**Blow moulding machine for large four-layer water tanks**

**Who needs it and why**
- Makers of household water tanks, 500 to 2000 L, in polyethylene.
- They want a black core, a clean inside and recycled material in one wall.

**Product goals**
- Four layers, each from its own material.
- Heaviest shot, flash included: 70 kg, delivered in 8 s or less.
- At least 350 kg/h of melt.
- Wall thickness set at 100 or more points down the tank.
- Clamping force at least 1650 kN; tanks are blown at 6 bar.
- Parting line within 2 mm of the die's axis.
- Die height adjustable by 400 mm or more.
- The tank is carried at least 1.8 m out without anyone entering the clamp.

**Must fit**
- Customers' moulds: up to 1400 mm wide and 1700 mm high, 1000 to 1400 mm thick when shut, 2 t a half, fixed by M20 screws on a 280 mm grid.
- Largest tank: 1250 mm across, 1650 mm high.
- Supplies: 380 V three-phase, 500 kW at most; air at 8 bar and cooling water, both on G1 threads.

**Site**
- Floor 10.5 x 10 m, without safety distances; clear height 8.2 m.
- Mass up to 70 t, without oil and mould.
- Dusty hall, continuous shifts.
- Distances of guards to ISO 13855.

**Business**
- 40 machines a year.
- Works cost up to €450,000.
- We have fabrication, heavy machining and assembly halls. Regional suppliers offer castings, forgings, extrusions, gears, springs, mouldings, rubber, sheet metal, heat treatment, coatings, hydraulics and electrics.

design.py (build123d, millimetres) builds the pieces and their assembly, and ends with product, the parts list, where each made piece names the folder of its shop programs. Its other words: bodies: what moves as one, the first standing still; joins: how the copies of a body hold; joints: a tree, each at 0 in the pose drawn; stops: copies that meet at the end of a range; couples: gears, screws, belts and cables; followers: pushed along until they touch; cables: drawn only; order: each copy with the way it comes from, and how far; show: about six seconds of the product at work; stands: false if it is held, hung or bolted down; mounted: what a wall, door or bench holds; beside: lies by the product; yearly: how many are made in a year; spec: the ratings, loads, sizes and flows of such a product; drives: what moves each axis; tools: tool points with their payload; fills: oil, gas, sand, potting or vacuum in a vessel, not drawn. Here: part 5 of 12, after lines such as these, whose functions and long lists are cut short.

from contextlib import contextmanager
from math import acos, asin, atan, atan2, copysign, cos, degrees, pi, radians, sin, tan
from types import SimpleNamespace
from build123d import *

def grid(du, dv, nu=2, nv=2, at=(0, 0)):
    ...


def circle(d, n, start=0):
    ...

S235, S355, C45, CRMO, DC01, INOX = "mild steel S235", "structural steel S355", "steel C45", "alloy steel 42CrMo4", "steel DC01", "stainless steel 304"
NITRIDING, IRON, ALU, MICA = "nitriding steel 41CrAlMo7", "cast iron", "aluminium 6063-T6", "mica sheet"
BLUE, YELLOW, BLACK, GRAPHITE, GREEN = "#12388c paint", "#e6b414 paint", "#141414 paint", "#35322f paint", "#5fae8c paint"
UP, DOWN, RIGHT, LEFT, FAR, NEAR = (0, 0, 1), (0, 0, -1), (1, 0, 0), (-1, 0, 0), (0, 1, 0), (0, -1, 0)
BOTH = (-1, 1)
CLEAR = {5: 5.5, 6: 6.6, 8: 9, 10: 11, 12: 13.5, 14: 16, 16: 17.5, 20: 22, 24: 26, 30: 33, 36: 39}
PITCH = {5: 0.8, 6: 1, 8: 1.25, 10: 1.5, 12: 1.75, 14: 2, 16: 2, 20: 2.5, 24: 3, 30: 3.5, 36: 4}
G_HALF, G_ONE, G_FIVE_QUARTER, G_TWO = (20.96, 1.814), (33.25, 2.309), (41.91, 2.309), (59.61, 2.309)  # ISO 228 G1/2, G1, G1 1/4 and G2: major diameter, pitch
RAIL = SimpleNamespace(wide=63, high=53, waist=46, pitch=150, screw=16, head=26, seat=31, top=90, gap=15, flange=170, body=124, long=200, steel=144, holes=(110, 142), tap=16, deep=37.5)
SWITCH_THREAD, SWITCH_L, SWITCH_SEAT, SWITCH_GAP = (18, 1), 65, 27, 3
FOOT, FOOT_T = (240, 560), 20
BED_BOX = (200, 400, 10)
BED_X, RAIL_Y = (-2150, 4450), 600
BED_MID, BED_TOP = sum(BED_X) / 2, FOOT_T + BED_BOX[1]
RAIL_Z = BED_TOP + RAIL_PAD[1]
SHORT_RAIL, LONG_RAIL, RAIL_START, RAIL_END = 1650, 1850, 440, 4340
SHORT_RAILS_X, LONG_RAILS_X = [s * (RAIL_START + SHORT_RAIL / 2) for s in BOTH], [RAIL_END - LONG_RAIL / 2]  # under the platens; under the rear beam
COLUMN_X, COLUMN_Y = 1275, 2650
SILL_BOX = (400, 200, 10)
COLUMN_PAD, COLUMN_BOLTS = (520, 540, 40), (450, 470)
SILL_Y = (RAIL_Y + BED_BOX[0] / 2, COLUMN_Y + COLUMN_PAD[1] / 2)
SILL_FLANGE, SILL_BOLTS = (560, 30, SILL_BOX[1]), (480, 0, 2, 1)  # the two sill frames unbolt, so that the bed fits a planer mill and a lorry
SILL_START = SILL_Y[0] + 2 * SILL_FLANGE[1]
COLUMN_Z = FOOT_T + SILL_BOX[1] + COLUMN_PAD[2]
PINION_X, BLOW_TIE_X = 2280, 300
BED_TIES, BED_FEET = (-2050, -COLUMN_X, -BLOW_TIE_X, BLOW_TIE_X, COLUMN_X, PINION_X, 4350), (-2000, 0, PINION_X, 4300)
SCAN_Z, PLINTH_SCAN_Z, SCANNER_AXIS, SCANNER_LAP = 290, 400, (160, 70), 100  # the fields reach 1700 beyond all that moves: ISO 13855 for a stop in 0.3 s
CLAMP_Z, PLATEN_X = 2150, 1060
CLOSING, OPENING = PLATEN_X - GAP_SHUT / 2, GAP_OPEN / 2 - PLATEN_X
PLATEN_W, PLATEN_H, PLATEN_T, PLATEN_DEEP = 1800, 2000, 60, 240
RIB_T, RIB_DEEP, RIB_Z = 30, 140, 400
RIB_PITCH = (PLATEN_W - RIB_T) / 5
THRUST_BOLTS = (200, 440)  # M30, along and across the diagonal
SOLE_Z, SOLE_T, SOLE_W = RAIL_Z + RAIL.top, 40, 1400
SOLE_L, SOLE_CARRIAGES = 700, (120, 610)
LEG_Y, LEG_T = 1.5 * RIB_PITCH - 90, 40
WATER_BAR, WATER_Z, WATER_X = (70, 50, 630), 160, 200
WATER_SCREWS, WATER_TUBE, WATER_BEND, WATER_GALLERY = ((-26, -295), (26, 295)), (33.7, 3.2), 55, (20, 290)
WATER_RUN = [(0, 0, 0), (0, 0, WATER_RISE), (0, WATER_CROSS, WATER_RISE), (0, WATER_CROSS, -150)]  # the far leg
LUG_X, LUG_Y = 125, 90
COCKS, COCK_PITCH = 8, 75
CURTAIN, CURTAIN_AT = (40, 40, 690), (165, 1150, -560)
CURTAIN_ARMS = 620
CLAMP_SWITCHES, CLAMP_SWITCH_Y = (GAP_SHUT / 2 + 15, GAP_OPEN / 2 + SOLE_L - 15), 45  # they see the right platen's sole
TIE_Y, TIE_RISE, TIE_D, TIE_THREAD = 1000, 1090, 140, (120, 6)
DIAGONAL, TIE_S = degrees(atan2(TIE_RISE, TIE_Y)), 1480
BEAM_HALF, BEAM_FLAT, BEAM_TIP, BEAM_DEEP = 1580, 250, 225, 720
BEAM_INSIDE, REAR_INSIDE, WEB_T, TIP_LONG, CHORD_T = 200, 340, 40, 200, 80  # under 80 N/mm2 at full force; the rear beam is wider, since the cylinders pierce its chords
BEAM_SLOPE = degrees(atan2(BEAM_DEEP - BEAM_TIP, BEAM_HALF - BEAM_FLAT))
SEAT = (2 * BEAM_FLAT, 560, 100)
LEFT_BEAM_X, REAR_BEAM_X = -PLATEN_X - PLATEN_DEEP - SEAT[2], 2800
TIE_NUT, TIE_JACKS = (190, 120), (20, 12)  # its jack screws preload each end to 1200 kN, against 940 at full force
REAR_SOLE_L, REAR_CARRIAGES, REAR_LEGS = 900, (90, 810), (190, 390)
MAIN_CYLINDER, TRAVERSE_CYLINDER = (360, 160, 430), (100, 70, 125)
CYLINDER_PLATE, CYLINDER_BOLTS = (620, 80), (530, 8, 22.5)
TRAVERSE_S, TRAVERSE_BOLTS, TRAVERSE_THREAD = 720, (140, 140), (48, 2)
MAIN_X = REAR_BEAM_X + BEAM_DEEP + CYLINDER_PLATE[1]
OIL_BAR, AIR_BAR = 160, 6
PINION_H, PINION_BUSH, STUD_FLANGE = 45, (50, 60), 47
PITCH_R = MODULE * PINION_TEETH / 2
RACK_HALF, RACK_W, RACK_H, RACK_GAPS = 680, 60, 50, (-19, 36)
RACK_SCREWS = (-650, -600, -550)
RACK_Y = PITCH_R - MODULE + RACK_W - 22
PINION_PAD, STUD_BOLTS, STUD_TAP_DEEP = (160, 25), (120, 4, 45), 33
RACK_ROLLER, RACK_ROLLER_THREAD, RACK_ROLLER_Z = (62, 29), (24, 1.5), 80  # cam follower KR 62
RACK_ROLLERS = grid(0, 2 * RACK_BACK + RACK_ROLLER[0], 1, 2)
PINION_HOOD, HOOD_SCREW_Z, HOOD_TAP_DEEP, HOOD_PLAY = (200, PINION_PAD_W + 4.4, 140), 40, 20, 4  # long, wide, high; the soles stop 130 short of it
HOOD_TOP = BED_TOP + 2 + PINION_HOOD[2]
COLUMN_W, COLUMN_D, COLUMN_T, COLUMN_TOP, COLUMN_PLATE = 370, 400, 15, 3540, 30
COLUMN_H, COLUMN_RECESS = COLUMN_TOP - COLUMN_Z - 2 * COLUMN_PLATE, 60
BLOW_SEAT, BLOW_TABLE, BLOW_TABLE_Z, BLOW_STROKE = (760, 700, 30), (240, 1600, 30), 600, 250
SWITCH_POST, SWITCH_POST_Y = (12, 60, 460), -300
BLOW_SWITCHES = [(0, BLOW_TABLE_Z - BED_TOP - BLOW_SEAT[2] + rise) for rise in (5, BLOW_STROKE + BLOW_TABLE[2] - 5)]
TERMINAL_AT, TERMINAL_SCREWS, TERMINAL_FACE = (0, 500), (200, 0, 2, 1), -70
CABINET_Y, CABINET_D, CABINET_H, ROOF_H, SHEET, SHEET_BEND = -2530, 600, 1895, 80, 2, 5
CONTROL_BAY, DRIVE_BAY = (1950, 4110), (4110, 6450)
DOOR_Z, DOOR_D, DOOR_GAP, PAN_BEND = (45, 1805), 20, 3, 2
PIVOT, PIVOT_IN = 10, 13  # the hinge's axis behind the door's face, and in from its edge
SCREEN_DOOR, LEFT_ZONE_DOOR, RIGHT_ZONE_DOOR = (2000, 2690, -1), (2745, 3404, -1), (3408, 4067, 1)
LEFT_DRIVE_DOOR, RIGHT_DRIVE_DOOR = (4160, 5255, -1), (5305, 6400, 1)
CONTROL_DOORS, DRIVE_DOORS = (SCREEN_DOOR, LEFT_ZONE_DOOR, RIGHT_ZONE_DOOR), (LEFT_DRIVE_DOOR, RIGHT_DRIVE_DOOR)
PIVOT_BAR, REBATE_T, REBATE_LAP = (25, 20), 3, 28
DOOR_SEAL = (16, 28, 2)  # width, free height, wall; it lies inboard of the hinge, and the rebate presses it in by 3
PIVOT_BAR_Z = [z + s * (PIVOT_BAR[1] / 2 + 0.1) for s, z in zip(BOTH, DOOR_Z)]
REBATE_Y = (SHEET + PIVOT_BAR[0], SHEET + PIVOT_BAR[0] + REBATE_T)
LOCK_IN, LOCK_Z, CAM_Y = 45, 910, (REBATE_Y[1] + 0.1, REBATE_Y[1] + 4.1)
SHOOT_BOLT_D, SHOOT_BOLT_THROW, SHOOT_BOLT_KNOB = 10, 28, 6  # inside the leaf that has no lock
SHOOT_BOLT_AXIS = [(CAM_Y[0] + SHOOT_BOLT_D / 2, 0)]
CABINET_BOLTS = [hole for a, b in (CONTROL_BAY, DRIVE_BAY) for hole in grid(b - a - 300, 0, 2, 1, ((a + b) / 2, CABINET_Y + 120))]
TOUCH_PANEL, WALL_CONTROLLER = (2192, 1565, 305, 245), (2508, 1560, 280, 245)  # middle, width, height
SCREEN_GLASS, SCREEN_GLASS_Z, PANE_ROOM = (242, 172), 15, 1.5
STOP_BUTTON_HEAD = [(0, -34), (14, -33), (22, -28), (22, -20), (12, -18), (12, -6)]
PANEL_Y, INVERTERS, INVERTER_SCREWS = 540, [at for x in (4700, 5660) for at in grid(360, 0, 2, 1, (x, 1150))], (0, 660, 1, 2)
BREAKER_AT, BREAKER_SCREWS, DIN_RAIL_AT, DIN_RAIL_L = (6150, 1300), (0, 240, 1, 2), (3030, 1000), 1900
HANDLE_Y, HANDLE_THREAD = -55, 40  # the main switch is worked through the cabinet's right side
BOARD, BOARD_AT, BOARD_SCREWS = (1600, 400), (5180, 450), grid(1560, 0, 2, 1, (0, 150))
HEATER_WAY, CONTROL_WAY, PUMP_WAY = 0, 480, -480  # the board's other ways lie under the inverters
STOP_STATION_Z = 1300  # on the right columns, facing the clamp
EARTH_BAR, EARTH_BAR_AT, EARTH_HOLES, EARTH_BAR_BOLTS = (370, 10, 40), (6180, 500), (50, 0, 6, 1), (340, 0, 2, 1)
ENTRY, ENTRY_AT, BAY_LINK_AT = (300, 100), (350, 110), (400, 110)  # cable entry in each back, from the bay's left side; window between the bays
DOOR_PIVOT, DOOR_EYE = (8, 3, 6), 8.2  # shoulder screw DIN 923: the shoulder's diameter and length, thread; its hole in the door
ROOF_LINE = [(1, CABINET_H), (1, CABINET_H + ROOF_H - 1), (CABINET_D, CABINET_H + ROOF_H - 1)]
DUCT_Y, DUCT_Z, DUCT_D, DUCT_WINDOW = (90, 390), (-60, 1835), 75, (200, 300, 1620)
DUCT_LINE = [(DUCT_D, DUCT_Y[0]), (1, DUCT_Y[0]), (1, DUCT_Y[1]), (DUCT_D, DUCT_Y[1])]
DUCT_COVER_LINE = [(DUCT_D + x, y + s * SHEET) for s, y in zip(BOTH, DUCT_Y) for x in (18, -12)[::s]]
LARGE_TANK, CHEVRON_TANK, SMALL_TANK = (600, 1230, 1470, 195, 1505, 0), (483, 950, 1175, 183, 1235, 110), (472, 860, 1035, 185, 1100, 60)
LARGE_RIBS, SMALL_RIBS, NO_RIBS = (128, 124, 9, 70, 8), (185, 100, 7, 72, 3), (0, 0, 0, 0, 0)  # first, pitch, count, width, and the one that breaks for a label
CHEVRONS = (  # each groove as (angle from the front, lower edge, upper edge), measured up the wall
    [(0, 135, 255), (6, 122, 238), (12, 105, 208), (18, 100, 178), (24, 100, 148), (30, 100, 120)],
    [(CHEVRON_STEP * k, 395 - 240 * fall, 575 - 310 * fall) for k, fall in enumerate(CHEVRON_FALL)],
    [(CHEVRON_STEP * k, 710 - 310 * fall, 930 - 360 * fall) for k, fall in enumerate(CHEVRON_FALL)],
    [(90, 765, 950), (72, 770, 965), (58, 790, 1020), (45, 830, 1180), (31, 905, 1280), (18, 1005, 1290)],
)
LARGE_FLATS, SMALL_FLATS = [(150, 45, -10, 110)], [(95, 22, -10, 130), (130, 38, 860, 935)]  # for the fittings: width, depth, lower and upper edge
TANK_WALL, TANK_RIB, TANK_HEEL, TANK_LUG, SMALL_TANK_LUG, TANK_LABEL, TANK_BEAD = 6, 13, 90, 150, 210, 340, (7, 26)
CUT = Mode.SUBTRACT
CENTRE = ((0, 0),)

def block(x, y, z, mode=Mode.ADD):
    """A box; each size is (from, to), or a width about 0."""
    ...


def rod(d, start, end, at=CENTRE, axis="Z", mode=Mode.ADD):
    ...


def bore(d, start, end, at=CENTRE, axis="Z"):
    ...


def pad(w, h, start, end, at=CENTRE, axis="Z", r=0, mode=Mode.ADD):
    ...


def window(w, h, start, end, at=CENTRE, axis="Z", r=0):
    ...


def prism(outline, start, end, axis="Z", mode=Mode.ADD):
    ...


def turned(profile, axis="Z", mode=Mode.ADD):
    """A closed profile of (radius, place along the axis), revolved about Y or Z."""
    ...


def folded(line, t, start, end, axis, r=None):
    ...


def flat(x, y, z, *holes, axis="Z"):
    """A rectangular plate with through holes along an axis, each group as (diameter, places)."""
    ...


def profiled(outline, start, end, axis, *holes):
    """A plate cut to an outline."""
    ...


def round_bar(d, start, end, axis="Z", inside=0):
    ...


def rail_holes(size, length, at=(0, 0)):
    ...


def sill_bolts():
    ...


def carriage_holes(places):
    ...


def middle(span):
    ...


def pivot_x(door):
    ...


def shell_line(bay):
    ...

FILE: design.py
def bay_shell(bay):
    half, top, inner = (bay[1] - bay[0]) / 2, CABINET_H + ROOF_H - SHEET, 1 if bay == CONTROL_BAY else -1
    with BuildPart() as part:
        folded(shell_line(bay), SHEET, 0, top, "Z", SHEET_BEND)
        prism([(SHEET, top - SHEET_BEND), (SHEET + SHEET_BEND, top), (SHEET, top)], -half, half, "X", CUT)  # room for the roof's bend
        window(*ENTRY, CABINET_D - SHEET, CABINET_D, [(ENTRY_AT[0] - half, ENTRY_AT[1])], "Y")
        window(200, 100, inner * (half - SHEET), inner * half, [BAY_LINK_AT], "X", r=20)
        if bay == DRIVE_BAY:
            window(*DUCT_WINDOW[:2], half - SHEET, half, [(middle(DUCT_Y), DUCT_WINDOW[2])], "X", r=20)
            bore(HANDLE_THREAD + 0.5, half - SHEET, half, [(PANEL_Y + HANDLE_Y, BREAKER_AT[1])], "X")
    return part.part


def bay_front(bay, openings):
    with BuildPart() as part:
        block(bay[1] - bay[0], (0, SHEET), (0, CABINET_H))
        for span in openings:
            window(span[1] - span[0] + 2 * DOOR_GAP, DOOR_Z[1] - DOOR_Z[0] + 2 * DOOR_GAP, 0, SHEET, [(middle(span) - middle(bay), middle(DOOR_Z))], "Y")
    return part.part


def door_size(door, inset):
    return door[1] - door[0] - 2 * inset, DOOR_Z[1] - DOOR_Z[0] - 2 * inset


def bay_rebate(bay, doors):
    """The frame behind the doors: their seals press on it, and the locks catch behind it."""
    with BuildPart() as part:
        block(bay[1] - bay[0] - 2 * SHEET, REBATE_Y, tuple(z + s * PIVOT_BAR[1] / 2 for s, z in zip(BOTH, PIVOT_BAR_Z)))
        for door in doors:
            window(*door_size(door, REBATE_LAP), *REBATE_Y, [(middle(door) - middle(bay), middle(DOOR_Z))], "Y")
    return part.part


def door_seal(door):
    wide, high, wall = DOOR_SEAL
    size = door_size(door, PIVOT + wide / 2)
    with BuildPart() as part:
        pad(*(side + wide for side in size), SHEET, SHEET + high, axis="Y")
        window(*(side - wide for side in size), SHEET, SHEET + high, axis="Y")
        fillet(part.edges().group_by(Axis.Y)[-1], wide / 2 - 1)
        with BuildPart(mode=CUT):
            pad(*(side + wide - 2 * wall for side in size), SHEET + wall, SHEET + high - wide / 2, axis="Y")
            window(*(side - wide + 2 * wall for side in size), SHEET, SHEET + high, axis="Y")
    return part.part


def bay_floor(bay):
    holes = [(x - middle(bay), y - CABINET_Y) for x, y in CABINET_BOLTS if bay[0] < x < bay[1]]
    half, back = (bay[1] - bay[0]) / 2 - SHEET, CABINET_D - SHEET
    side = [(half, SHEET), (half, back - SHEET_BEND), (half - SHEET_BEND, back)]
    return profiled(side + [(-x, y) for x, y in side[::-1]], 0, SHEET, "Z", (CLEAR[8], holes))


def eye_places(bay):
    return grid(bay[1] - bay[0] - 70, 0, 2, 1, (0, CABINET_D / 2))

def bay_roof(bay):
    wide, top = bay[1] - bay[0], CABINET_H + ROOF_H
    with BuildPart() as part:
        folded(ROOF_LINE, SHEET, -wide / 2, wide / 2, "X", SHEET_BEND)
        window(90, 9, 0, SHEET, grid(100, 15, wide // 100 - 1, 3, (0, CABINET_H + 40)), "Y")  # air outlet
        bore(CLEAR[12], top - SHEET, top, eye_places(bay))
    return part.part


def roof_bar(bay):
    top = CABINET_H + ROOF_H - SHEET
    return flat(bay[1] - bay[0] - 2 * SHEET, (CABINET_D / 2 - 20, CABINET_D / 2 + 20), (top - 20, top), (12, eye_places(bay)))


def pivot_bar(bay, doors):
    return flat(bay[1] - bay[0] - 2 * SHEET, (SHEET, REBATE_Y[0]), PIVOT_BAR[1], (DOOR_PIVOT[2], [(pivot_x(door) - middle(bay), PIVOT) for door in doors]))


def mounting_panel(bay, *holes):
    return flat(bay[1] - bay[0] - 2 * SHEET, (PANEL_Y, PANEL_Y + 4), (200, 1800), *[(d, [(x - middle(bay), z) for x, z in places]) for d, places in holes], axis="Y")


def make_control_bay_shell():
    return bay_shell(CONTROL_BAY)


def make_drive_bay_shell():
    return bay_shell(DRIVE_BAY)


def make_control_bay_front():
    return bay_front(CONTROL_BAY, (SCREEN_DOOR, (LEFT_ZONE_DOOR[0], RIGHT_ZONE_DOOR[1])))


def make_drive_bay_front():
    return bay_front(DRIVE_BAY, DRIVE_DOORS)


def make_control_bay_floor():
    return bay_floor(CONTROL_BAY)


def make_drive_bay_floor():
    return bay_floor(DRIVE_BAY)


def make_control_bay_roof():
    return bay_roof(CONTROL_BAY)


def make_drive_bay_roof():
    return bay_roof(DRIVE_BAY)


def make_control_bay_roof_bar():
    return roof_bar(CONTROL_BAY)


def make_drive_bay_roof_bar():
    return roof_bar(DRIVE_BAY)


def make_control_bay_pivot_bar():
    return pivot_bar(CONTROL_BAY, CONTROL_DOORS)


def make_drive_bay_pivot_bar():
    return pivot_bar(DRIVE_BAY, DRIVE_DOORS)


def make_control_bay_panel():
    return mounting_panel(CONTROL_BAY, (6, grid(DIN_RAIL_L - 40, 0, 2, 1, DIN_RAIL_AT)))


def make_drive_bay_panel():
    drives = [hole for at in INVERTERS for hole in grid(*INVERTER_SCREWS, at=at)]
    return mounting_panel(DRIVE_BAY, (8, drives + [(BOARD_AT[0] + x, BOARD_AT[1] + z) for x, z in BOARD_SCREWS] + grid(*BREAKER_SCREWS, at=BREAKER_AT) + grid(*EARTH_BAR_BOLTS, at=EARTH_BAR_AT)))


def make_control_bay_rebate():
    return bay_rebate(CONTROL_BAY, CONTROL_DOORS)


def make_drive_bay_rebate():
    return bay_rebate(DRIVE_BAY, DRIVE_DOORS)


def make_screen_door_seal():
    return door_seal(SCREEN_DOOR)


def make_zone_door_seal():
    return door_seal(LEFT_ZONE_DOOR)


def make_drive_door_seal():
    return door_seal(LEFT_DRIVE_DOOR)


def make_door_pivot():
    shoulder, long, d = DOOR_PIVOT
    with BuildPart() as part:
        rod(d, -9, 0)
        rod(shoulder, 0, long)
        rod(13, long, long + 3.1)
        block(1.6, 14, (long + 1.5, long + 4), CUT)
    return part.part


def make_earth_bar():
    return flat(EARTH_BAR[0], (-EARTH_BAR[1], 0), EARTH_BAR[2], (10, grid(*EARTH_HOLES)), (CLEAR[8], grid(*EARTH_BAR_BOLTS)), axis="Y")


def make_roof_eye():
    with BuildPart() as part:
        rod(30, 0, 8)
        rod(12, -20.5, 0)
        with Locations(Location((0, 0, 32), (90, 0, 0))):
            Torus(21, 6)
    return part.part


def panel_case(front, cut, proud, deep):
    """A bezel on y = 0 and a case through the cut-out, with spring clips behind the door's sheet."""
    pad(*front, -proud, 0, axis="Y", r=2)
    pad(cut[0] - 0.2, cut[1] - 0.2, 0, deep, axis="Y")
    half = cut[0] / 2
    prism([(-half - 0.6, SHEET), (half + 0.6, SHEET), (half - 0.2, SHEET + 8), (0.2 - half, SHEET + 8)], -6, 6)


def make_cable_entry():
    wide, high = ENTRY
    with BuildPart() as part:
        panel_case((wide + 24, high + 24), ENTRY, 6, 14)
        window(wide - 16, high - 16, -6, 14, axis="Y", r=20)
    return part.part


def make_lock_case():
    with BuildPart() as part:
        panel_case((30, 130), (22, 100), 6, REBATE_Y[1])
        bore(10.1, -6, REBATE_Y[1], [(0, 35)], "Y")
    return part.part


def make_lock_handle():
    with BuildPart() as part:
        pad(20, 105, -16, -6.1, [(0, -40)], "Y", r=6)
        rod(10, -6.1, CAM_Y[0], axis="Y")
        block(7, CAM_Y, 7)
    return part.part


def make_lock_cam():
    with BuildPart() as part:
        block((-10, LOCK_IN - 3), CAM_Y, 20)
        for s in BOTH:
            prism([(CAM_Y[0], s * 4), (CAM_Y[0], s * 10), (CAM_Y[1] - 0.6, s * 10)], 10, LOCK_IN, "X", CUT)  # ramps that draw the door onto its seal
        window(6.98, 6.98, *CAM_Y, axis="Y")
    return part.part


def make_shoot_bolt_guide():
    top, ends = CAM_Y[0] + SHOOT_BOLT_D + 3, (-SHOOT_BOLT_THROW - 15, 15)
    with BuildPart() as part:
        block(ends, (SHEET, SHEET + 3), 40)
        block(ends, (SHEET, top), 4)
        block(ends, (CAM_Y[0] - 3, top), SHOOT_BOLT_D + 6)
        bore(SHOOT_BOLT_D + 0.2, *ends, SHOOT_BOLT_AXIS, "X")
        block((-SHOOT_BOLT_THROW - SHOOT_BOLT_KNOB / 2, SHOOT_BOLT_KNOB / 2), (SHOOT_BOLT_AXIS[0][0], top), SHOOT_BOLT_KNOB + 0.2, CUT)
    return part.part


def make_shoot_bolt():
    with BuildPart() as part:
        rod(SHOOT_BOLT_D, -40, LOCK_IN - 3, SHOOT_BOLT_AXIS, "X")
        chamfer(part.edges().sort_by(Axis.X)[-1], 3)
        bore(SHOOT_BOLT_KNOB, CAM_Y[0], CAM_Y[0] + SHOOT_BOLT_D, axis="Y")
    return part.part


def make_shoot_bolt_knob():
    with BuildPart() as part:
        rod(SHOOT_BOLT_KNOB + 0.02, CAM_Y[0] + 2, CAM_Y[0] + 25, axis="Y")
        rod(16, CAM_Y[0] + 25, CAM_Y[0] + 33, axis="Y")
    return part.part


def make_ammeter():
    with BuildPart() as part:
        panel_case((48, 48), (45, 45), 6, 50)
        window(40, 30, -6, -5, [(0, 4)], "Y")
    return part.part


def make_zone_controller():
    with BuildPart() as part:
        panel_case((48, 96), (45, 92), 8, 80)
        window(38, 44, -8, -7, [(0, 18)], "Y")
    return part.part


def make_filter_fan():
    with BuildPart() as part:
        panel_case((204, 204), (177, 177), 8, 30)
        rod(150, 30, 100, axis="Y")
        for _, z in grid(0, 16, 1, 11):
            prism([(-8, z - 7), (-1, z), (-8, z + 7)], -88, 88, "X", CUT)  # louvres
    return part.part


def screen_case(screen):
    wide, high = screen[2:]
    with BuildPart() as part:
        panel_case((wide, high), (wide - 20, high - 20), 7, 55)
        window(*(side + 2 * PANE_ROOM for side in SCREEN_GLASS), -7, -5, [(0, SCREEN_GLASS_Z)], "Y")
    return part.part


def screen_glass():
    return flat(SCREEN_GLASS[0], (-6.5, -5), tuple(SCREEN_GLASS_Z + s * SCREEN_GLASS[1] / 2 for s in BOTH))


def make_touch_panel():
    return screen_case(TOUCH_PANEL)


def make_touch_panel_glass():
    return screen_glass()


def make_wall_controller():
    return screen_case(WALL_CONTROLLER)


def make_wall_controller_glass():
    return screen_glass()


def device_22(head):
    """A 22 mm device: the head's outline in front of the door, the threaded neck and the contacts behind."""
    with BuildPart() as part:
        turned([*head, (14.5, -4), (14.5, 0), (11, 0), (11, 20), (9, 20), (9, 48), (0, 48)], "Y")
    return part.part


def make_phase_lamp():
    return device_22([(0, -16), (8, -15), (12, -10)])


def make_push_button():
    return device_22([(0, -12), (11, -12), (11, -9), (14.5, -9)])


def make_stop_button():
    return device_22(STOP_BUTTON_HEAD)


def make_zone_switch():
    with BuildPart() as part:
        add(device_22([(0, -10), (13, -10)]))
        block(7, (-26, -10), 25)
    return part.part


def make_device_nut():
    return round_bar(30, SHEET, SHEET + 8, "Y", 22)


def make_inverter():
    with BuildPart() as part:
        block(260, (-4, 0), 700)
        pad(260, 620, -290, -4, axis="Y", r=8)
        block(80, (-300, -290), (100, 230))
        window(7, 90, -310, 310, grid(10, 0, 22, 1, (0, -55)))  # heat sink
        bore(92, 270, 310, grid(110, 0, 2, 1, (0, -55)))  # its fans
        bore(CLEAR[8], -4, 0, grid(*INVERTER_SCREWS), "Y")
    return part.part


def make_main_breaker():
    with BuildPart() as part:
        block(210, (-4, 0), 275)
        block(210, (-110, -4), 210)
        block(150, (-150, -110), 120)  # side operating mechanism
        window(12, 12, 75, 105, [(HANDLE_Y, 0)], "X")
        bore(CLEAR[8], -4, 0, grid(*BREAKER_SCREWS), "Y")
    return part.part


def make_main_switch_handle():
    """The origin is on the outside of the cabinet's wall; its square shaft reaches into the breaker."""
    with BuildPart() as part:
        pad(12, 12, BREAKER_AT[0] + 75 - DRIVE_BAY[1], 0, axis="X")
        rod(HANDLE_THREAD, -12, 0, axis="X")
        pad(90, 90, 0, 14, axis="X", r=10)
        rod(50, 14, 40, axis="X")
        pad(26, 150, 30, 55, [(0, -50)], "X", r=8)
        bore(8, -13, 13, [(42, -100)], "Y")  # padlock
    return part.part


def make_handle_nut():
    return round_bar(54, -SHEET - 8, -SHEET, "X", HANDLE_THREAD)


def make_distribution_board():
    long, high = BOARD
    with BuildPart() as part:
        block(long, (-4, 0), high)
        block(long - 80, (-60, -4), (-high / 2, -high / 2 + 120))  # covered busbars
        for x, wide in (*((x - BOARD_AT[0], 105) for x, _ in INVERTERS), (HEATER_WAY, 140), (PUMP_WAY, 105), (CONTROL_WAY, 105)):
            pad(wide, 170, -130, -4, [(x, -70)], "Y", r=4)  # breaker and its toggle
            pad(16, 30, -150, -130, [(x, -70)], "Y")
            if x != CONTROL_WAY:
                pad(wide + 15, 160, -160, -4, [(x, 110)], "Y", r=4)  # line contactor
        bore(CLEAR[8], -4, 0, BOARD_SCREWS, "Y")
    return part.part


def make_stop_station():
    with BuildPart() as part:
        pad(80, 80, 0, 60, axis="Y", r=8)
        turned([*STOP_BUTTON_HEAD, (14.5, -4), (14.5, 0), (0, 0)], "Y")
    return part.part


def make_din_rail():
    half = [(12.5, -1), (12.5, -7.5), (17.5, -7.5), (17.5, -6.5), (13.5, -6.5), (13.5, 0)]
    with BuildPart() as part:
        prism([(y, z) for z, y in half] + [(y, -z) for z, y in half[::-1]], -DIN_RAIL_L / 2, DIN_RAIL_L / 2, "X")
        bore(CLEAR[6], -1, 0, grid(DIN_RAIL_L - 40, 0, 2, 1), "Y")
    return part.part


def rail_device(wide, high, deep):
    """A case that hooks behind the lips of a 35 x 7.5 rail."""
    with BuildPart() as part:
        block(wide, (-deep, -4), high)
        block(wide, (-7.5, -6.5), 35, CUT)
        block(wide, (-7.5, -4), 33.8, CUT)
    return part.part


def make_plc():
    return rail_device(420, 125, 130)


def make_power_supply():
    return rail_device(85, 125, 130)


def make_safety_relay():
    return rail_device(45, 100, 115)


def make_guard_controller():
    return rail_device(67.5, 100, 115)


def make_pump_starter():
    return rail_device(200, 150, 150)


def make_breaker_row():
    return rail_device(324, 85, 75)


def make_terminal_row():
    return rail_device(500, 60, 50)


def make_supply_duct():
    with BuildPart() as part:
        folded(DUCT_LINE, SHEET, *DUCT_Z, "Z", SHEET_BEND)
        window(*DUCT_WINDOW[:2], 0, SHEET, [(middle(DUCT_Y), DUCT_WINDOW[2])], "X", r=20)
    return part.part


def make_duct_cover():
    with BuildPart() as part:
        folded(DUCT_COVER_LINE, SHEET, *DUCT_Z, "Z", SHEET_BEND)
    return part.part


# ---------------------------------------------------------------- Sample tanks
def tank_shell(size, inset, ribs=NO_RIBS, mode=Mode.ADD):
    """The tank's round form, drawn in by inset: heel, ribbed wall, domed shoulder and neck."""
    r, shoulder, top, neck = size[0] - inset, size[1], size[2] - inset, size[3] - inset
    (first, pitch, count, wide, _), chords = ribs, 4 if inset else 14
    heel, lid, (proud, high) = TANK_HEEL - inset, size[4] - inset, TANK_BEAD
    rim = [(neck, lid)] if inset else [(neck, lid - high), (neck + proud, lid - high + proud), (neck + proud, lid)]
    wall = [p for z in (first + k * pitch for k in range(count))
            for p in ((r, z + inset / 2), (r + TANK_RIB, z + TANK_RIB + inset / 2), (r + TANK_RIB, z + wide - TANK_RIB - inset / 2), (r, z + wide - inset / 2))]
    with BuildSketch(Plane.XZ) as half:
        with BuildLine():
            Polyline((neck, top), *rim, (0, lid), (0, inset), (r - heel, inset))
            Polyline((r, TANK_HEEL), *wall, (r, shoulder + 10))
            for curve in (RadiusArc((r - heel, inset), (r, TANK_HEEL), -heel, mode=Mode.PRIVATE), Bezier((r, shoulder + 10), (r, top - size[5]), (neck, top), mode=Mode.PRIVATE)):
                Polyline(*(curve @ (k / chords) for k in range(chords + 1)))  # heel and shoulder
        make_face()
    revolve(half.sketch, Axis.Z, mode=mode)


def tank_lugs(outline, wide, pairs):
    """Lugs on the shoulder, in opposite pairs."""
    (reach, foot), (_, top) = outline[0], outline[-1]
    with BuildPart(mode=Mode.PRIVATE) as lugs:
        turned([(0, foot), *outline, (0, top)])
        with BuildSketch():
            with PolarLocations(0, pairs, 0, 180):
                Rectangle(3 * reach, wide)
        extrude(amount=top, mode=Mode.INTERSECT)
    add(lugs.part)


def tank_form(size, inset, ribs, lug, flats):
    """A ribbed tank's solid form, with four lugs, a gap in one rib for the label, and flats for the fittings."""
    r, shoulder, top = size[0] - inset, size[1], size[2] - inset
    first, pitch, _, wide, broken = ribs
    with BuildPart() as label:
        low = first + broken * pitch - 2
        block(TANK_LABEL + 2 * inset, (-2 * r, 0), (low, low + wide + 4))
        bore(2 * r - 1, low, low + wide + 4)
    with BuildPart() as part:
        tank_shell(size, inset, ribs)
        tank_lugs([(r - 12, shoulder), (r - 45, top - 70), (r - 110, top - 8)], lug - 2 * inset, 2)
        add(label.part, mode=CUT)
        for wide, deep, low, high in flats:
            block(wide + 2 * inset, (-2 * r, deep - r), (low - inset, high + inset), CUT)
    return part.part


def chevron_groove(stations):
    """A groove with sloping flanks, lofted through radial sections and symmetric about the first; there is one in each half of the tank."""
    r, shoulder, top, neck, _, dome = CHEVRON_TANK
    wall = Wire([Edge.make_line((r, 0), (r, shoulder + 10)), Edge.make_bezier((r, shoulder + 10), (r, top - dome), (neck, top))])
    chords = 5 if stations[-1][2] > shoulder else 1

    def beside_wall(low, high, off):
        places = [(low + (high - low) * k / chords) / wall.length for k in range(chords + 1)]
        return [wall @ u + (wall % u).rotate(Axis.Z, -90) * off for u in places]

    def section(angle, low, high):
        floor, mouth = beside_wall(low + TANK_RIB / 2, high - TANK_RIB / 2, -TANK_RIB), beside_wall(low - 1.5 * TANK_RIB, high + 1.5 * TANK_RIB, TANK_RIB)
        return Plane.XZ.rotated((0, 0, angle - 90)) * Face(Wire.make_polygon(floor + mouth[::-1]))

    mirrored = [(2 * stations[0][0] - angle, *edges) for angle, *edges in stations[:0:-1]]
    groove = loft([section(*station) for station in mirrored + stations], mode=Mode.PRIVATE)
    with PolarLocations(0, 2):
        add(groove, mode=CUT)


def make_large_tank():
    with BuildPart() as part:
        add(tank_form(LARGE_TANK, 0, LARGE_RIBS, TANK_LUG, LARGE_FLATS))
        add(tank_form(LARGE_TANK, TANK_WALL, LARGE_RIBS, TANK_LUG, LARGE_FLATS), mode=CUT)
        bore(50, LARGE_TANK[2], LARGE_TANK[4])  # blow hole
    return part.part


def make_chevron_tank():
    """Its grooves rise to an apex in front and behind; the top ones run over the shoulder, round two lugs."""
    r, shoulder, top, _, lid, _ = CHEVRON_TANK
    with BuildPart() as part:
        tank_shell(CHEVRON_TANK, 0)
        for stations in CHEVRONS:
            chevron_groove(stations)
        tank_lugs([(r - 48, shoulder), (r - 73, top - 25), (r - 93, top - 8)], TANK_LUG, 1)
        tank_shell(CHEVRON_TANK, TANK_RIB + TANK_WALL, mode=CUT)  # plain inside
        bore(50, top, lid)
    return part.part


def make_small_tank():
    with BuildPart() as part:
        add(tank_form(SMALL_TANK, 0, SMALL_RIBS, SMALL_TANK_LUG, SMALL_FLATS))
        add(tank_form(SMALL_TANK, TANK_WALL, SMALL_RIBS, SMALL_TANK_LUG, SMALL_FLATS), mode=CUT)
        bore(50, SMALL_TANK[2], SMALL_TANK[4])
    return part.part


# ---------------------------------------------------------------- Layout: the copies, their joins and the order of assembly
PIECES, PLACES, PLACE_OF, BODIES, JOINS, ORDER = {}, {}, {}, {"frame": []}, [], []
JOINTS, STOPS, COUPLES, DRIVES = [], [], [], []
CLEAR_OFF = 7000
HALF_TURN, FLIP = Rot(0, 0, 180), Rot(0, 180, 0)


def enter(name, entry, places, body):
    """Places copies of a piece and gives their names. Several bodies share the copies evenly."""
    PIECES[name], names = entry, []
    places, bodies = places if isinstance(places, list) else [places], body if isinstance(body, list) else [body]
    for k, place in enumerate(places):
        PLACES.setdefault(name, []).append(place)
        names.append(f"{name}-{len(PLACES[name])}")
        PLACE_OF[names[-1]] = place
        BODIES.setdefault(bodies[k * len(bodies) // len(places)], []).append(names[-1])
    return names


def made(name, material, finish, places, body="frame", **more):
    return enter(name, {"folder": name.lower().replace(" ", "_"), "material": material, "finish": finish, **more}, places, body)


def bought(name, sold_as, material, finish, kg, places, body="frame", **more):
    return enter(name, {"bought": sold_as, "material": material, "finish": finish, "grams": round(1000 * kg), **more}, places, body)


def on(copies, *places):
    """Places given in the coordinates of each of these copies."""
    return [PLACE_OF[c] * p for c in copies for p in places or [Pos()]]


def point(u, v, level, axis):
    return {"X": (level, u, v), "Y": (u, level, v), "Z": (u, v, level)}[axis]


def heads(holes, level, way=UP):
    """Places for screws whose heads bear at a level and look one way."""
    axis = "XYZ"[[abs(w) for w in way].index(1)]
    return [Plane(point(u, v, level, axis), z_dir=way).location for u, v in holes]


def tapped(d, holes, start, end, axis="Z", pitch=None, male=False):
    return [{"male": male, "d": d, "pitch": pitch or PITCH[d], "from": point(u, v, start, axis), "to": point(u, v, end, axis)} for u, v in holes]


def join(kind, these, those):
    """Joins two lists of copies; the longer is shared evenly among the shorter."""
    n = max(len(these), len(those))
    JOINS.extend([these[k * len(these) // n], those[k * len(those) // n], kind] for k in range(n))


def put(copies, way=UP, travel=CLEAR_OFF, **more):
    ORDER.append({"put": copies, "from": way, "travel": travel, **more})


def bring(copies, *moves):
    """As put, by several straight moves, counted from the place outward."""
    ORDER.append({"put": copies, "path": moves})


def heading(copy, way):
    place = PLACE_OF[copy]
    return tuple(round(v, 6) + 0.0 for v in (place * Pos(*way)).position - place.position)


def fit(copies, way=UP, travel=CLEAR_OFF):
    """As put, with the way given in each copy's own coordinates."""
    for each in dict.fromkeys(heading(c, way) for c in copies):
        put([c for c in copies if heading(c, way) == each], each, travel)


def weld(these, those, way=UP, own=False):
    (fit if own else put)(these, way)
    join("weld", these, those)
    return these


def screws(d, length, places, body="frame", kind="Screw", outward=None):
    """Screws that have something over their heads are brought in one by one, each from its own side of the pattern."""
    standard = {"Screw": "ISO4762", "Bolt": "ISO4017"}[kind]
    copies = enter(f"{kind} M{d}x{length}", {"bought": f"{standard} M{d}x{length}"}, places, body)
    if outward:
        offsets = [place.position.dot(Vector(outward)) for place in places]
        for copy, offset in zip(copies, offsets):
            side = 1 if offset > sum(offsets) / len(offsets) else -1
            bring([copy], [(length + 2) * v for v in heading(copy, UP)], [side * v for v in outward])
    else:
        fit(copies, UP, length + 2)
    return copies


def bolts(d, length, places, body="frame", outward=None):
    return screws(d, length, places, body, "Bolt", outward)


@contextmanager
def built_aside(name, way=UP, travel=CLEAR_OFF):
    first = len(ORDER)
    yield
    ORDER[first:] = [{"group": name, "steps": ORDER[first:]}]
    put(["@" + name], way, travel)


def rotor(body, carrier, copy, axis, drive=None, ratio=None, meshes=None):
    """A body that turns all round about an axis of one of its copies, geared to another joint inside a bought unit."""
    JOINTS.append({"name": body, "type": "hinge", "on": carrier, "moves": body, "at": PLACE_OF[copy].position, "axis": heading(copy, axis)})
    if drive:
        COUPLES.append({"follows": body, "drive": drive, "ratio": ratio, "between": [copy, meshes], "unit": True})


def lay_switches(places):
    """Each is screwed in from behind, until its lock nut bears on a place that looks toward the target."""
    copies = bought("Proximity switch", "inductive sensor M18 with lock nut, flush, 5 mm, PNP 24 V, plug M12", "brass CW617N", "nickel", 0.06, [p * Pos(0, 0, SWITCH_SEAT) for p in places],
                    threads=tapped(SWITCH_THREAD[0], CENTRE, 0, -SWITCH_SEAT, pitch=SWITCH_THREAD[1], male=True))
    fit(copies, DOWN, SWITCH_SEAT + 5)
    return copies


def lay_tensioners(name, size, nut, kn, kg, places, body):
    fit(bought(name, f"multi-jackbolt tensioner M{size[0]} x {size[1]} with hardened washer, preload {kn} kN", CRMO, "blackened steel", kg, places, body,
               threads=tapped(size[0], CENTRE, 0, nut[1], pitch=size[1])))


def lay_scanners(places, beams):
    copies = bought("Area scanner", "safety laser scanner, 275 degrees, field to 9 m, type 3, 24 V 7 W, on a weld-on steel bracket", S235, YELLOW, 3.3, places)
    return weld(copies, beams)


def lay_terminal(place, body, travel=100):
    copy = bought("Valve terminal", "bus valve terminal with three 5/2 air valves, speed controls and twelve M12 sockets, 24 V 8 W", ALU, "dark grey plastic", 1.4, place, body)
    fit(copy, NEAR, travel)
    screws(6, 20, on(copy, *heads(grid(*TERMINAL_SCREWS), -12, NEAR)), body)
    return copy[0]


# Bed
bed_feet = made("Bed foot", S235, BLACK, [Pos(x, s * RAIL_Y, 0) for s in BOTH for x in BED_FEET])
sill_feet = made("Bed foot", S235, BLACK, [Pos(sx * COLUMN_X, sy * COLUMN_Y, 0) * Rot(0, 0, 90) for sy in BOTH for sx in BOTH])
put(bed_feet + sill_feet)
bed_beams = weld(made("Bed beam", S235, BLACK, [Pos(BED_MID, s * RAIL_Y, FOOT_T + BED_BOX[1] / 2) for s in BOTH]), bed_feet)
bed_ties = weld(made("Bed tie", S235, BLACK, [Pos(x, 0, FOOT_T + BED_BOX[1] / 2) for x in BED_TIES]), bed_beams[:1])
join("weld", bed_ties, bed_beams[1:])
SILLS = [Pos(sx * COLUMN_X, 0, FOOT_T + SILL_BOX[1] / 2) * Rot(0, 0, 90 - 90 * sy) for sy in BOTH for sx in BOTH]
weld(made("Sill pad", S235, BLACK, [p * Pos(0, SILL_Y[0] + SILL_FLANGE[1] / 2, 0) for p in SILLS]), bed_beams)
sills = weld(made("Sill", S235, BLACK, [p * Pos(0, (SILL_START + SILL_Y[1]) / 2, 0) for p in SILLS]), sill_feet)
sill_flanges = weld(made("Sill flange", S235, BLACK, [turn * Pos(0, SILL_START - SILL_FLANGE[1] / 2, FOOT_T + SILL_BOX[1] / 2) for turn in (HALF_TURN, Pos())]), sills)
weld(made("Cross sill", S235, BLACK, [Pos(0, s * COLUMN_Y, FOOT_T + SILL_BOX[1] / 2) for s in BOTH]), sills)
weld([made(name, S235, BLACK, Pos(BED_MID, s * RAIL_Y, BED_TOP))[0] for name, s in zip(("Rail pad", "Plain rail pad"), BOTH)], bed_beams)
weld(made("Column pad", S235, BLACK, [Pos(sx * COLUMN_X, sy * COLUMN_Y, COLUMN_Z - COLUMN_PAD[2]) for sy in BOTH for sx in BOTH]), sills)
pinion_pad = weld(made("Pinion pad", S235, BLACK, Pos(PINION_X, 0, BED_TOP)), [bed_ties[BED_TIES.index(PINION_X)]])
weld(made("Guard bracket", S235, BLACK, Pos(0, -SILL_Y[0], BED_TOP - 40)), bed_beams[:1])
blow_seat = weld(made("Blow seat", S235, BLACK, Pos(0, 0, BED_TOP)), bed_ties[2:4])
switch_post = weld(made("Switch post", S235, BLACK, on(blow_seat, Pos(BLOW_TABLE[0] / 2 + SWITCH_GAP + SWITCH_SEAT - SWITCH_POST[0], SWITCH_POST_Y, BLOW_SEAT[2]))), blow_seat)
switch_brackets = weld(made("Switch bracket", S235, BLACK, [Pos(x, BED_BOX[0] / 2 - RAIL_Y, SOLE_Z - SWITCH_GAP - SWITCH_SEAT) for x in CLAMP_SWITCHES]), bed_beams[:1])
bolts(24, 55, on(sill_flanges, *heads(sill_bolts(), SILL_FLANGE[1] / 2, FAR)))
clamp_switches = lay_switches(on(switch_brackets, Pos(0, CLAMP_SWITCH_Y, 0)))
blow_switches = lay_switches(on(switch_post, *heads(BLOW_SWITCHES, SWITCH_POST[0], LEFT)))

# Rails, carriages and pinion
RAIL_NAME = "heavy profile rail and carriage ball 65, flanged, cut to length"
for name, long, middles, kg in (("Short rail", SHORT_RAIL, SHORT_RAILS_X, 35), ("Long rail", LONG_RAIL, LONG_RAILS_X, 39.2)):
    rails = bought(name, RAIL_NAME, "bearing steel", "ground steel", kg, [Pos(x, s * RAIL_Y, RAIL_Z) for x in middles for s in BOTH])
    put(rails)
    screws(16, 55, on(rails, *heads(rail_holes(RAIL, long), RAIL.seat)))
for body, start, side, places in (("left platen", -PLATEN_X, -1, SOLE_CARRIAGES), ("right platen", PLATEN_X, 1, SOLE_CARRIAGES), ("left platen", REAR_BEAM_X, 1, REAR_CARRIAGES)):
    for x in places:
        put(bought("Clamp carriage", RAIL_NAME, "bearing steel", "ground steel", 9.17, [Pos(start + side * x, s * RAIL_Y, RAIL_Z) for s in BOTH], body,
                   threads=tapped(16, grid(*RAIL.holes), RAIL.top, RAIL.top - RAIL.deep)), (side, 0, 0))
stud = made("Pinion stud", C45, "blackened steel", on(pinion_pad, Pos(0, 0, PINION_PAD[1])))
put(stud)
screws(12, 30, on(stud, *heads(circle(*STUD_BOLTS), 11)))
with built_aside("pinion"):
    pinion = made("Pinion", C45, "blackened steel", on(stud, Pos(0, 0, STUD_FLANGE)), "pinion")
    pinion_bush = bought("Pinion bush", "sintered bronze bush 50 x 60 x 45", "sintered bronze", "bronze", 0.27, on(pinion), "pinion")
    put(pinion)
    put(pinion_bush)
    join("press", pinion_bush, pinion)
pinion_washer = made("Pinion washer", S235, "blackened steel", on(pinion, Pos(0, 0, PINION_H + 0.3)))
put(pinion_washer)
screws(12, 30, on(pinion_washer, Pos(0, 0, 6)))
racks = made("Rack", C45, "blackened steel", [Pos(PINION_X, 0, SOLE_Z), Pos(PINION_X, 0, SOLE_Z) * HALF_TURN], ["right platen", "left platen"])
put(racks)
RACK_ROLLER_NAME, RACK_ROLLER_BODIES = "cam follower KR 62, sealed, stud M24 x 1.5", ["near rack roller", "far rack roller"]
rack_studs = bought("Rack roller stud", RACK_ROLLER_NAME, "bearing steel", "blackened steel", 0.38, on(pinion_pad, *heads(RACK_ROLLERS, RACK_ROLLER_Z)),
                    threads=tapped(RACK_ROLLER_THREAD[0], CENTRE, 0, -49.5, pitch=RACK_ROLLER_THREAD[1], male=True))
rack_rollers = bought("Rack roller", RACK_ROLLER_NAME, "bearing steel", "ground steel", 0.42, on(rack_studs), RACK_ROLLER_BODIES)
put(rack_studs + rack_rollers)
for body, roller in zip(RACK_ROLLER_BODIES, rack_rollers):
    rotor(body, "frame", roller, UP)
put(made("Pinion hood", DC01, YELLOW, Pos(PINION_X, 0, HOOD_TOP) * Rot(-90, 0, 0)))
screws(8, 16, on(pinion_pad, *(turn * heads([(0, HOOD_SCREW_Z)], PINION_HOOD[1] / 2, FAR)[0] for turn in (Pos(), HALF_TURN))))

# Scanners at two opposite corners watch the floor all round the bed
scanners = lay_scanners([Pos(x - s * SCANNER_LAP, s * SILL_Y[0], SCAN_Z) * Rot(0, 0, 90 - 90 * s) for s, x in zip(BOTH, BED_X)], bed_beams)


def screw_rack(rack, body):
    screws(12, 60, on(rack, *heads([(x, -RACK_Y) for x in RACK_SCREWS], SOLE_T)), body)


def lay_platen(side, body):
    """A ribbed platen on its legs and sole, with the water manifold on its near edge and a light curtain on each."""
    face = Pos(side * PLATEN_X, 0, CLAMP_Z) * Rot(0, 0, 90 - 90 * side)
    with built_aside(body):
        platen = made("Platen", S355, GRAPHITE, face, body)
        put(platen)
        ribs = weld(made("Platen rib", S355, GRAPHITE, on(platen, *[Pos(0, (k - 1.5) * RIB_PITCH, 0) for k in range(4)]), body), platen, RIGHT, True)
        weld(made("Platen cross rib", S355, GRAPHITE, on(platen, *[Pos(0, 0, s * RIB_Z) for s in BOTH]), body), platen, RIGHT, True)
        rims = weld(made("Platen rim", S355, GRAPHITE, on(platen, *[Pos(0, 0, s * (PLATEN_H - RIB_T) / 2) for s in BOTH]), body), platen, RIGHT, True)
        edges = weld(made("Platen side", S355, GRAPHITE, on(platen, *[Pos(0, s * side * (PLATEN_W - RIB_T) / 2, 0) for s in BOTH]), body), platen, RIGHT, True)
        weld(made("Right back pad" if side > 0 else "Left back pad", S355, GRAPHITE, face, body), ribs, RIGHT, True)
        weld(made("Lifting lug", S355, GRAPHITE, on(platen, *[Pos(LUG_X, s * LUG_Y, PLATEN_H / 2) for s in BOTH]), body), rims[1:])
        legs = weld(made("Platen leg", S355, GRAPHITE, on(platen, *[Pos(0, s * LEG_Y, SOLE_Z + SOLE_T - CLAMP_Z) for s in BOTH]), body), rims[:1], DOWN)
        sole = weld(made("Platen sole", S355, GRAPHITE, on(platen, Pos(0, 0, SOLE_Z - CLAMP_Z)), body), legs, DOWN)
        curtain_x, curtain_z = side * (PLATEN_X + CURTAIN_AT[0]), CLAMP_Z + CURTAIN_AT[2]
        arms = [Pos(curtain_x + side * (CURTAIN[0] / 2 + 5), s * PLATEN_W / 2, curtain_z) * Rot(0, 0, 90 + 90 * s) for s in BOTH]
        weld(made("Curtain arm", S235, GRAPHITE, arms, body), edges, NEAR, True)
    if side > 0:
        screw_rack(racks[:1], body)
    screws(16, 70, on(sole, *heads(carriage_holes(SOLE_CARRIAGES), SOLE_T)), body)
    curtains = bought("Light curtain", "safety light curtain 40 x 40 x 690, resolution 30, type 4, cascadable, 24 V", ALU, YELLOW, 1.1,
                      [Pos(curtain_x, s * CURTAIN_AT[1], curtain_z) * Rot(0, 0, 90 - 90 * side) for s in BOTH], body,
                      threads=tapped(6, grid(0, CURTAIN_ARMS, 1, 2), CURTAIN[0] / 2, CURTAIN[0] / 2 - 12, "X"))
    fit(curtains, LEFT, 100)
    screws(6, 20, on(curtains, *heads(grid(0, CURTAIN_ARMS, 1, 2), CURTAIN[0] / 2 + 10, RIGHT)), body)
    manifold = made("Water manifold", S235, GRAPHITE, Pos(side * (PLATEN_X + WATER_X), -PLATEN_W / 2, CLAMP_Z + WATER_Z), body,
                    threads=tapped(G_ONE[0], [(0, -WATER_BAR[1] / 2)], -WATER_BAR[2] / 2, 20 - WATER_BAR[2] / 2, pitch=G_ONE[1]))
    with built_aside(body + " water", (side, 0, 0), 200):
        put(manifold)
        weld(made("Water riser", S235, GRAPHITE, on(manifold, Pos(0, -WATER_BAR[1] / 2, WATER_BAR[2] / 2)), body,
                  threads=tapped(G_ONE[0], [WATER_RUN[-1][:2]], WATER_RUN[-1][2], WATER_RUN[-1][2] + 20, pitch=G_ONE[1], male=True)), manifold)
    screws(8, 70, on(manifold, *heads(WATER_SCREWS, -WATER_BAR[1], NEAR)), body)
    clip = bought("Riser clip", "one-hole pipe clip 34, DIN 1596", "steel", "zinc steel", 0.04, on(manifold, Pos(0, PLATEN_W, WATER_SCREWS[1][1])), body)
    put(clip, FAR, 100)
    screws(8, 16, on(clip, *heads([(WATER_SCREWS[1][0], 0)], 2, FAR)), body)
    put(bought("Water cock", "mini ball valve G1/2 with hose tail", "brass CW617N", "#9a7a66 paint", 0.2, on(manifold, *[Pos(0, -WATER_BAR[1], z) for _, z in grid(0, COCK_PITCH, 1, COCKS)]), body,
               threads=tapped(G_HALF[0], CENTRE, 0, 14, "Y", G_HALF[1], True)), NEAR)
    return platen, curtains

def lay_beam(kind, inside, place):
    """A fish-belly box beam along the diagonal, its chords butt-welded through; gives its webs, its chord and its cap."""
    webs = made("Beam web", S355, GRAPHITE, [place * Pos(0, 0, s * (inside + WEB_T) / 2) for s in BOTH], "left platen")
    put(webs[:1])
    chord, tips, cap, backs = (weld(made(f"{kind} {what}", S355, GRAPHITE, places, "left platen"), webs[:1], heading(webs[0], UP)) for what, places in (
        ("chord", place),
        ("tip", [place * Pos(0, s * TIE_S, 0) for s in BOTH]),
        ("cap", place),
        ("back", [place * Rot(turn, 0, 0) * Pos(BEAM_DEEP, BEAM_FLAT, 0) * Rot(0, 0, BEAM_SLOPE) for turn in (0, 180)]),
    ))
    join("weld", tips, chord)
    join("weld", backs, cap)
    weld(webs[1:], chord + tips + cap + backs, UP, True)
    return webs, chord, cap


# Clamp: the cylinders push the right platen, and pull the left one through the rear beam and the tie bars
SLANT = Rot(DIAGONAL, 0, 0)
(left_platen, left_curtains), (right_platen, right_curtains) = lay_platen(-1, "left platen"), lay_platen(1, "right platen")
rod_flange = made("Rod flange", C45, GRAPHITE, Pos(PLATEN_X + PLATEN_DEEP, 0, CLAMP_Z) * SLANT, "right platen")
put(rod_flange, RIGHT)
screws(30, 130, on(rod_flange, *heads(grid(*THRUST_BOLTS), SEAT[2], RIGHT)), "right platen")
with built_aside("rear beam", RIGHT):
    rear_webs, rear_chord, rear_cap = lay_beam("Rear beam", REAR_INSIDE, Pos(REAR_BEAM_X, 0, CLAMP_Z) * SLANT)
    cylinder_plate = weld(made("Cylinder plate", S355, GRAPHITE, on(rear_chord, Pos(BEAM_DEEP, 0, 0)), "left platen"), rear_webs + rear_cap, RIGHT)
    gussets = weld(made("Cylinder gusset", S355, GRAPHITE, on(cylinder_plate, Rot(180, 0, 0), Pos()), "left platen"), rear_webs, UP, True)
    join("weld", gussets, cylinder_plate)
    rear_legs = weld(made("Rear leg", S355, GRAPHITE, [Pos(REAR_BEAM_X + x, 0, SOLE_Z + SOLE_T) for x in REAR_LEGS], "left platen"), rear_webs[:1], DOWN)
    rear_sole = weld(made("Rear sole", S355, GRAPHITE, Pos(REAR_BEAM_X, 0, SOLE_Z), "left platen"), rear_legs, DOWN)
    TRAVERSE_NAME = "hydraulic cylinder 100 x 70 x 1800, front flange, 160 bar"
    traverse = bought("Traverse cylinder", TRAVERSE_NAME, "steel", GRAPHITE, 80, on(rear_chord, *[Pos(0, s * TRAVERSE_S, 0) for s in BOTH]), "left platen")
    traverse_rods = bought("Traverse rod", TRAVERSE_NAME, C45, "chrome", 88, on(traverse), "right platen",
                           threads=tapped(TRAVERSE_THREAD[0], CENTRE, PLATEN_X + PLATEN_DEEP - REAR_BEAM_X, PLATEN_X + PLATEN_DEEP - REAR_BEAM_X - 38, "X", TRAVERSE_THREAD[1], True))
    put(traverse + traverse_rods, LEFT)
    screws(16, 60, on(traverse, *heads(grid(*TRAVERSE_BOLTS), -30, LEFT)), "left platen")
screw_rack(racks[1:], "left platen")
screws(16, 70, on(rear_sole, *heads(carriage_holes(REAR_CARRIAGES), SOLE_T)), "left platen")
MAIN_NAME = "hydraulic cylinder 360 x 160 x 1800, front flange, 160 bar, cushioned, with pilot check valve, prefill valve, transfer valve 24 V 30 W and stroke transducer"
main_cylinder = bought("Main cylinder", MAIN_NAME, "steel", GRAPHITE, 1080, Pos(MAIN_X, 0, CLAMP_Z) * SLANT, "left platen")
main_reach = PLATEN_X + PLATEN_DEEP + SEAT[2] - MAIN_X
main_rod = bought("Main rod", MAIN_NAME, C45, "chrome", 690, on(main_cylinder), "right platen", threads=tapped(TIE_THREAD[0], CENTRE, main_reach, main_reach - 95, "X", TIE_THREAD[1], True))
put(main_cylinder + main_rod, RIGHT)
screws(36, 130, on(main_cylinder, *heads(circle(*CYLINDER_BOLTS), 70, RIGHT)), "left platen")
tie_half = (REAR_BEAM_X - LEFT_BEAM_X) / 2 + BEAM_TIP
tie_bars = made("Tie bar", CRMO, "#55565a paint", [Pos((REAR_BEAM_X + LEFT_BEAM_X) / 2, 0, CLAMP_Z) * SLANT * Pos(0, s * TIE_S, 0) for s in BOTH], "left platen",
                threads=[t for s in BOTH for t in tapped(TIE_THREAD[0], CENTRE, s * (tie_half + TIE_NUT[1] + 10), s * (tie_half - 20), "X", TIE_THREAD[1], True)])
put(tie_bars, LEFT)
with built_aside("left beam", LEFT):
    left_webs, left_chord, _ = lay_beam("Beam", BEAM_INSIDE, Pos(LEFT_BEAM_X, 0, CLAMP_Z) * SLANT * FLIP)
    beam_seat = weld(made("Beam seat", S355, GRAPHITE, on(left_chord), "left platen"), left_webs, RIGHT)
screws(30, 130, on(beam_seat, *heads(grid(*THRUST_BOLTS), 0, RIGHT)), "left platen")
lay_tensioners("Tie nut", TIE_THREAD, TIE_NUT, 1200, 16, on(tie_bars, *heads(CENTRE, tie_half, RIGHT), *heads(CENTRE, -tie_half, LEFT)), "left platen")
tie_guard = made("Tie bar guard", S235, YELLOW, Pos(0, -TIE_Y, BED_TOP - 40))
put(tie_guard, NEAR)
bolts(10, 20, on(tie_guard, *heads(grid(2 * BLOW_TIE_X, 0, 2, 1, (0, -60)), 3)))

CLAMP_NEWTONS = round(OIL_BAR / 10 * pi / 4 * (MAIN_CYLINDER[0] ** 2 + 2 * TRAVERSE_CYLINDER[0] ** 2), -4)
JOINTS += [
    {"name": "clamp", "type": "slide", "on": "frame", "moves": "right platen", "at": [PLATEN_X + SOLE_L / 2, 0, SOLE_Z], "axis": LEFT, "range": [-OPENING, CLOSING]},
    {"name": "pinion", "type": "hinge", "on": "frame", "moves": "pinion", "at": [PINION_X, 0, SOLE_Z - RACK_H / 2], "axis": UP},
    {"name": "left platen", "type": "slide", "on": "frame", "moves": "left platen", "at": [-PLATEN_X - SOLE_L / 2, 0, SOLE_Z], "axis": RIGHT, "range": [-OPENING, CLOSING]},
]
COUPLES += [
    {"follows": "pinion", "drive": "clamp", "ratio": -degrees(1 / PITCH_R), "between": pinion + racks[:1]},
    {"follows": "left platen", "drive": "pinion", "ratio": -radians(PITCH_R), "between": racks[1:] + pinion},
    *({"follows": body, "drive": slide, "ratio": degrees(2 / RACK_ROLLER[0]), "between": [roller, rack], "friction": True}
      for body, slide, roller, rack in zip(RACK_ROLLER_BODIES, ("clamp", "left platen"), rack_rollers, racks)),
]
STOPS += [{"joint": "clamp", "at": end, "between": main_rod + main_cylinder} for end in (-OPENING, CLOSING)]
DRIVES += [{"joint": "clamp", "by": main_cylinder + main_rod, "rated": CLAMP_NEWTONS, "peak": CLAMP_NEWTONS, "speed": 60, "brake": False}]


# Columns and side beams
CORNERS = [(sx, sy) for sy in BOTH for sx in BOTH]
column_feet = made("Column foot", S235, BLUE, [Pos(sx * COLUMN_X, sy * COLUMN_Y, COLUMN_Z) * Rot(0, 0, 90 - 90 * sx) for sx, sy in CORNERS])
put(column_feet)
WEB_X = (COLUMN_W - COLUMN_T) / 2
*plain_webs, switch_web = on(column_feet, Pos(-WEB_X, 0, COLUMN_PLATE), Pos(WEB_X - COLUMN_RECESS, 0, COLUMN_PLATE))
column_webs = weld(made("Column web", S235, BLUE, plain_webs) + made("Switch web", S235, BLUE, switch_web), column_feet)
column_tops = made("Column top", S235, BLUE, on(column_feet, Pos(0, 0, COLUMN_PLATE + COLUMN_H)))
column_faces = weld(made("Column face", S235, BLUE, [Pos(sx * COLUMN_X, sy * (COLUMN_Y + s * (COLUMN_D - COLUMN_T) / 2), COLUMN_Z + COLUMN_PLATE) for sx, sy in CORNERS for s in BOTH]), column_webs)
join("weld", column_faces, column_feet)
join("weld", column_faces, column_tops)
weld(column_tops, column_webs)
bolts(24, 65, on(column_feet, *heads(grid(*COLUMN_BOLTS), COLUMN_PLATE)))
stop_stations = weld(bought("Stop station", "emergency stop station, 2 NC, 24 V, in a steel case with weld-on back plate", DC01, YELLOW, 0.6,
                            [Pos(COLUMN_X, 0, STOP_STATION_Z) * turn * Pos(0, COLUMN_Y - COLUMN_D / 2 - 60, 0) for turn in (HALF_TURN, Pos())]), column_faces[2::4], RIGHT)
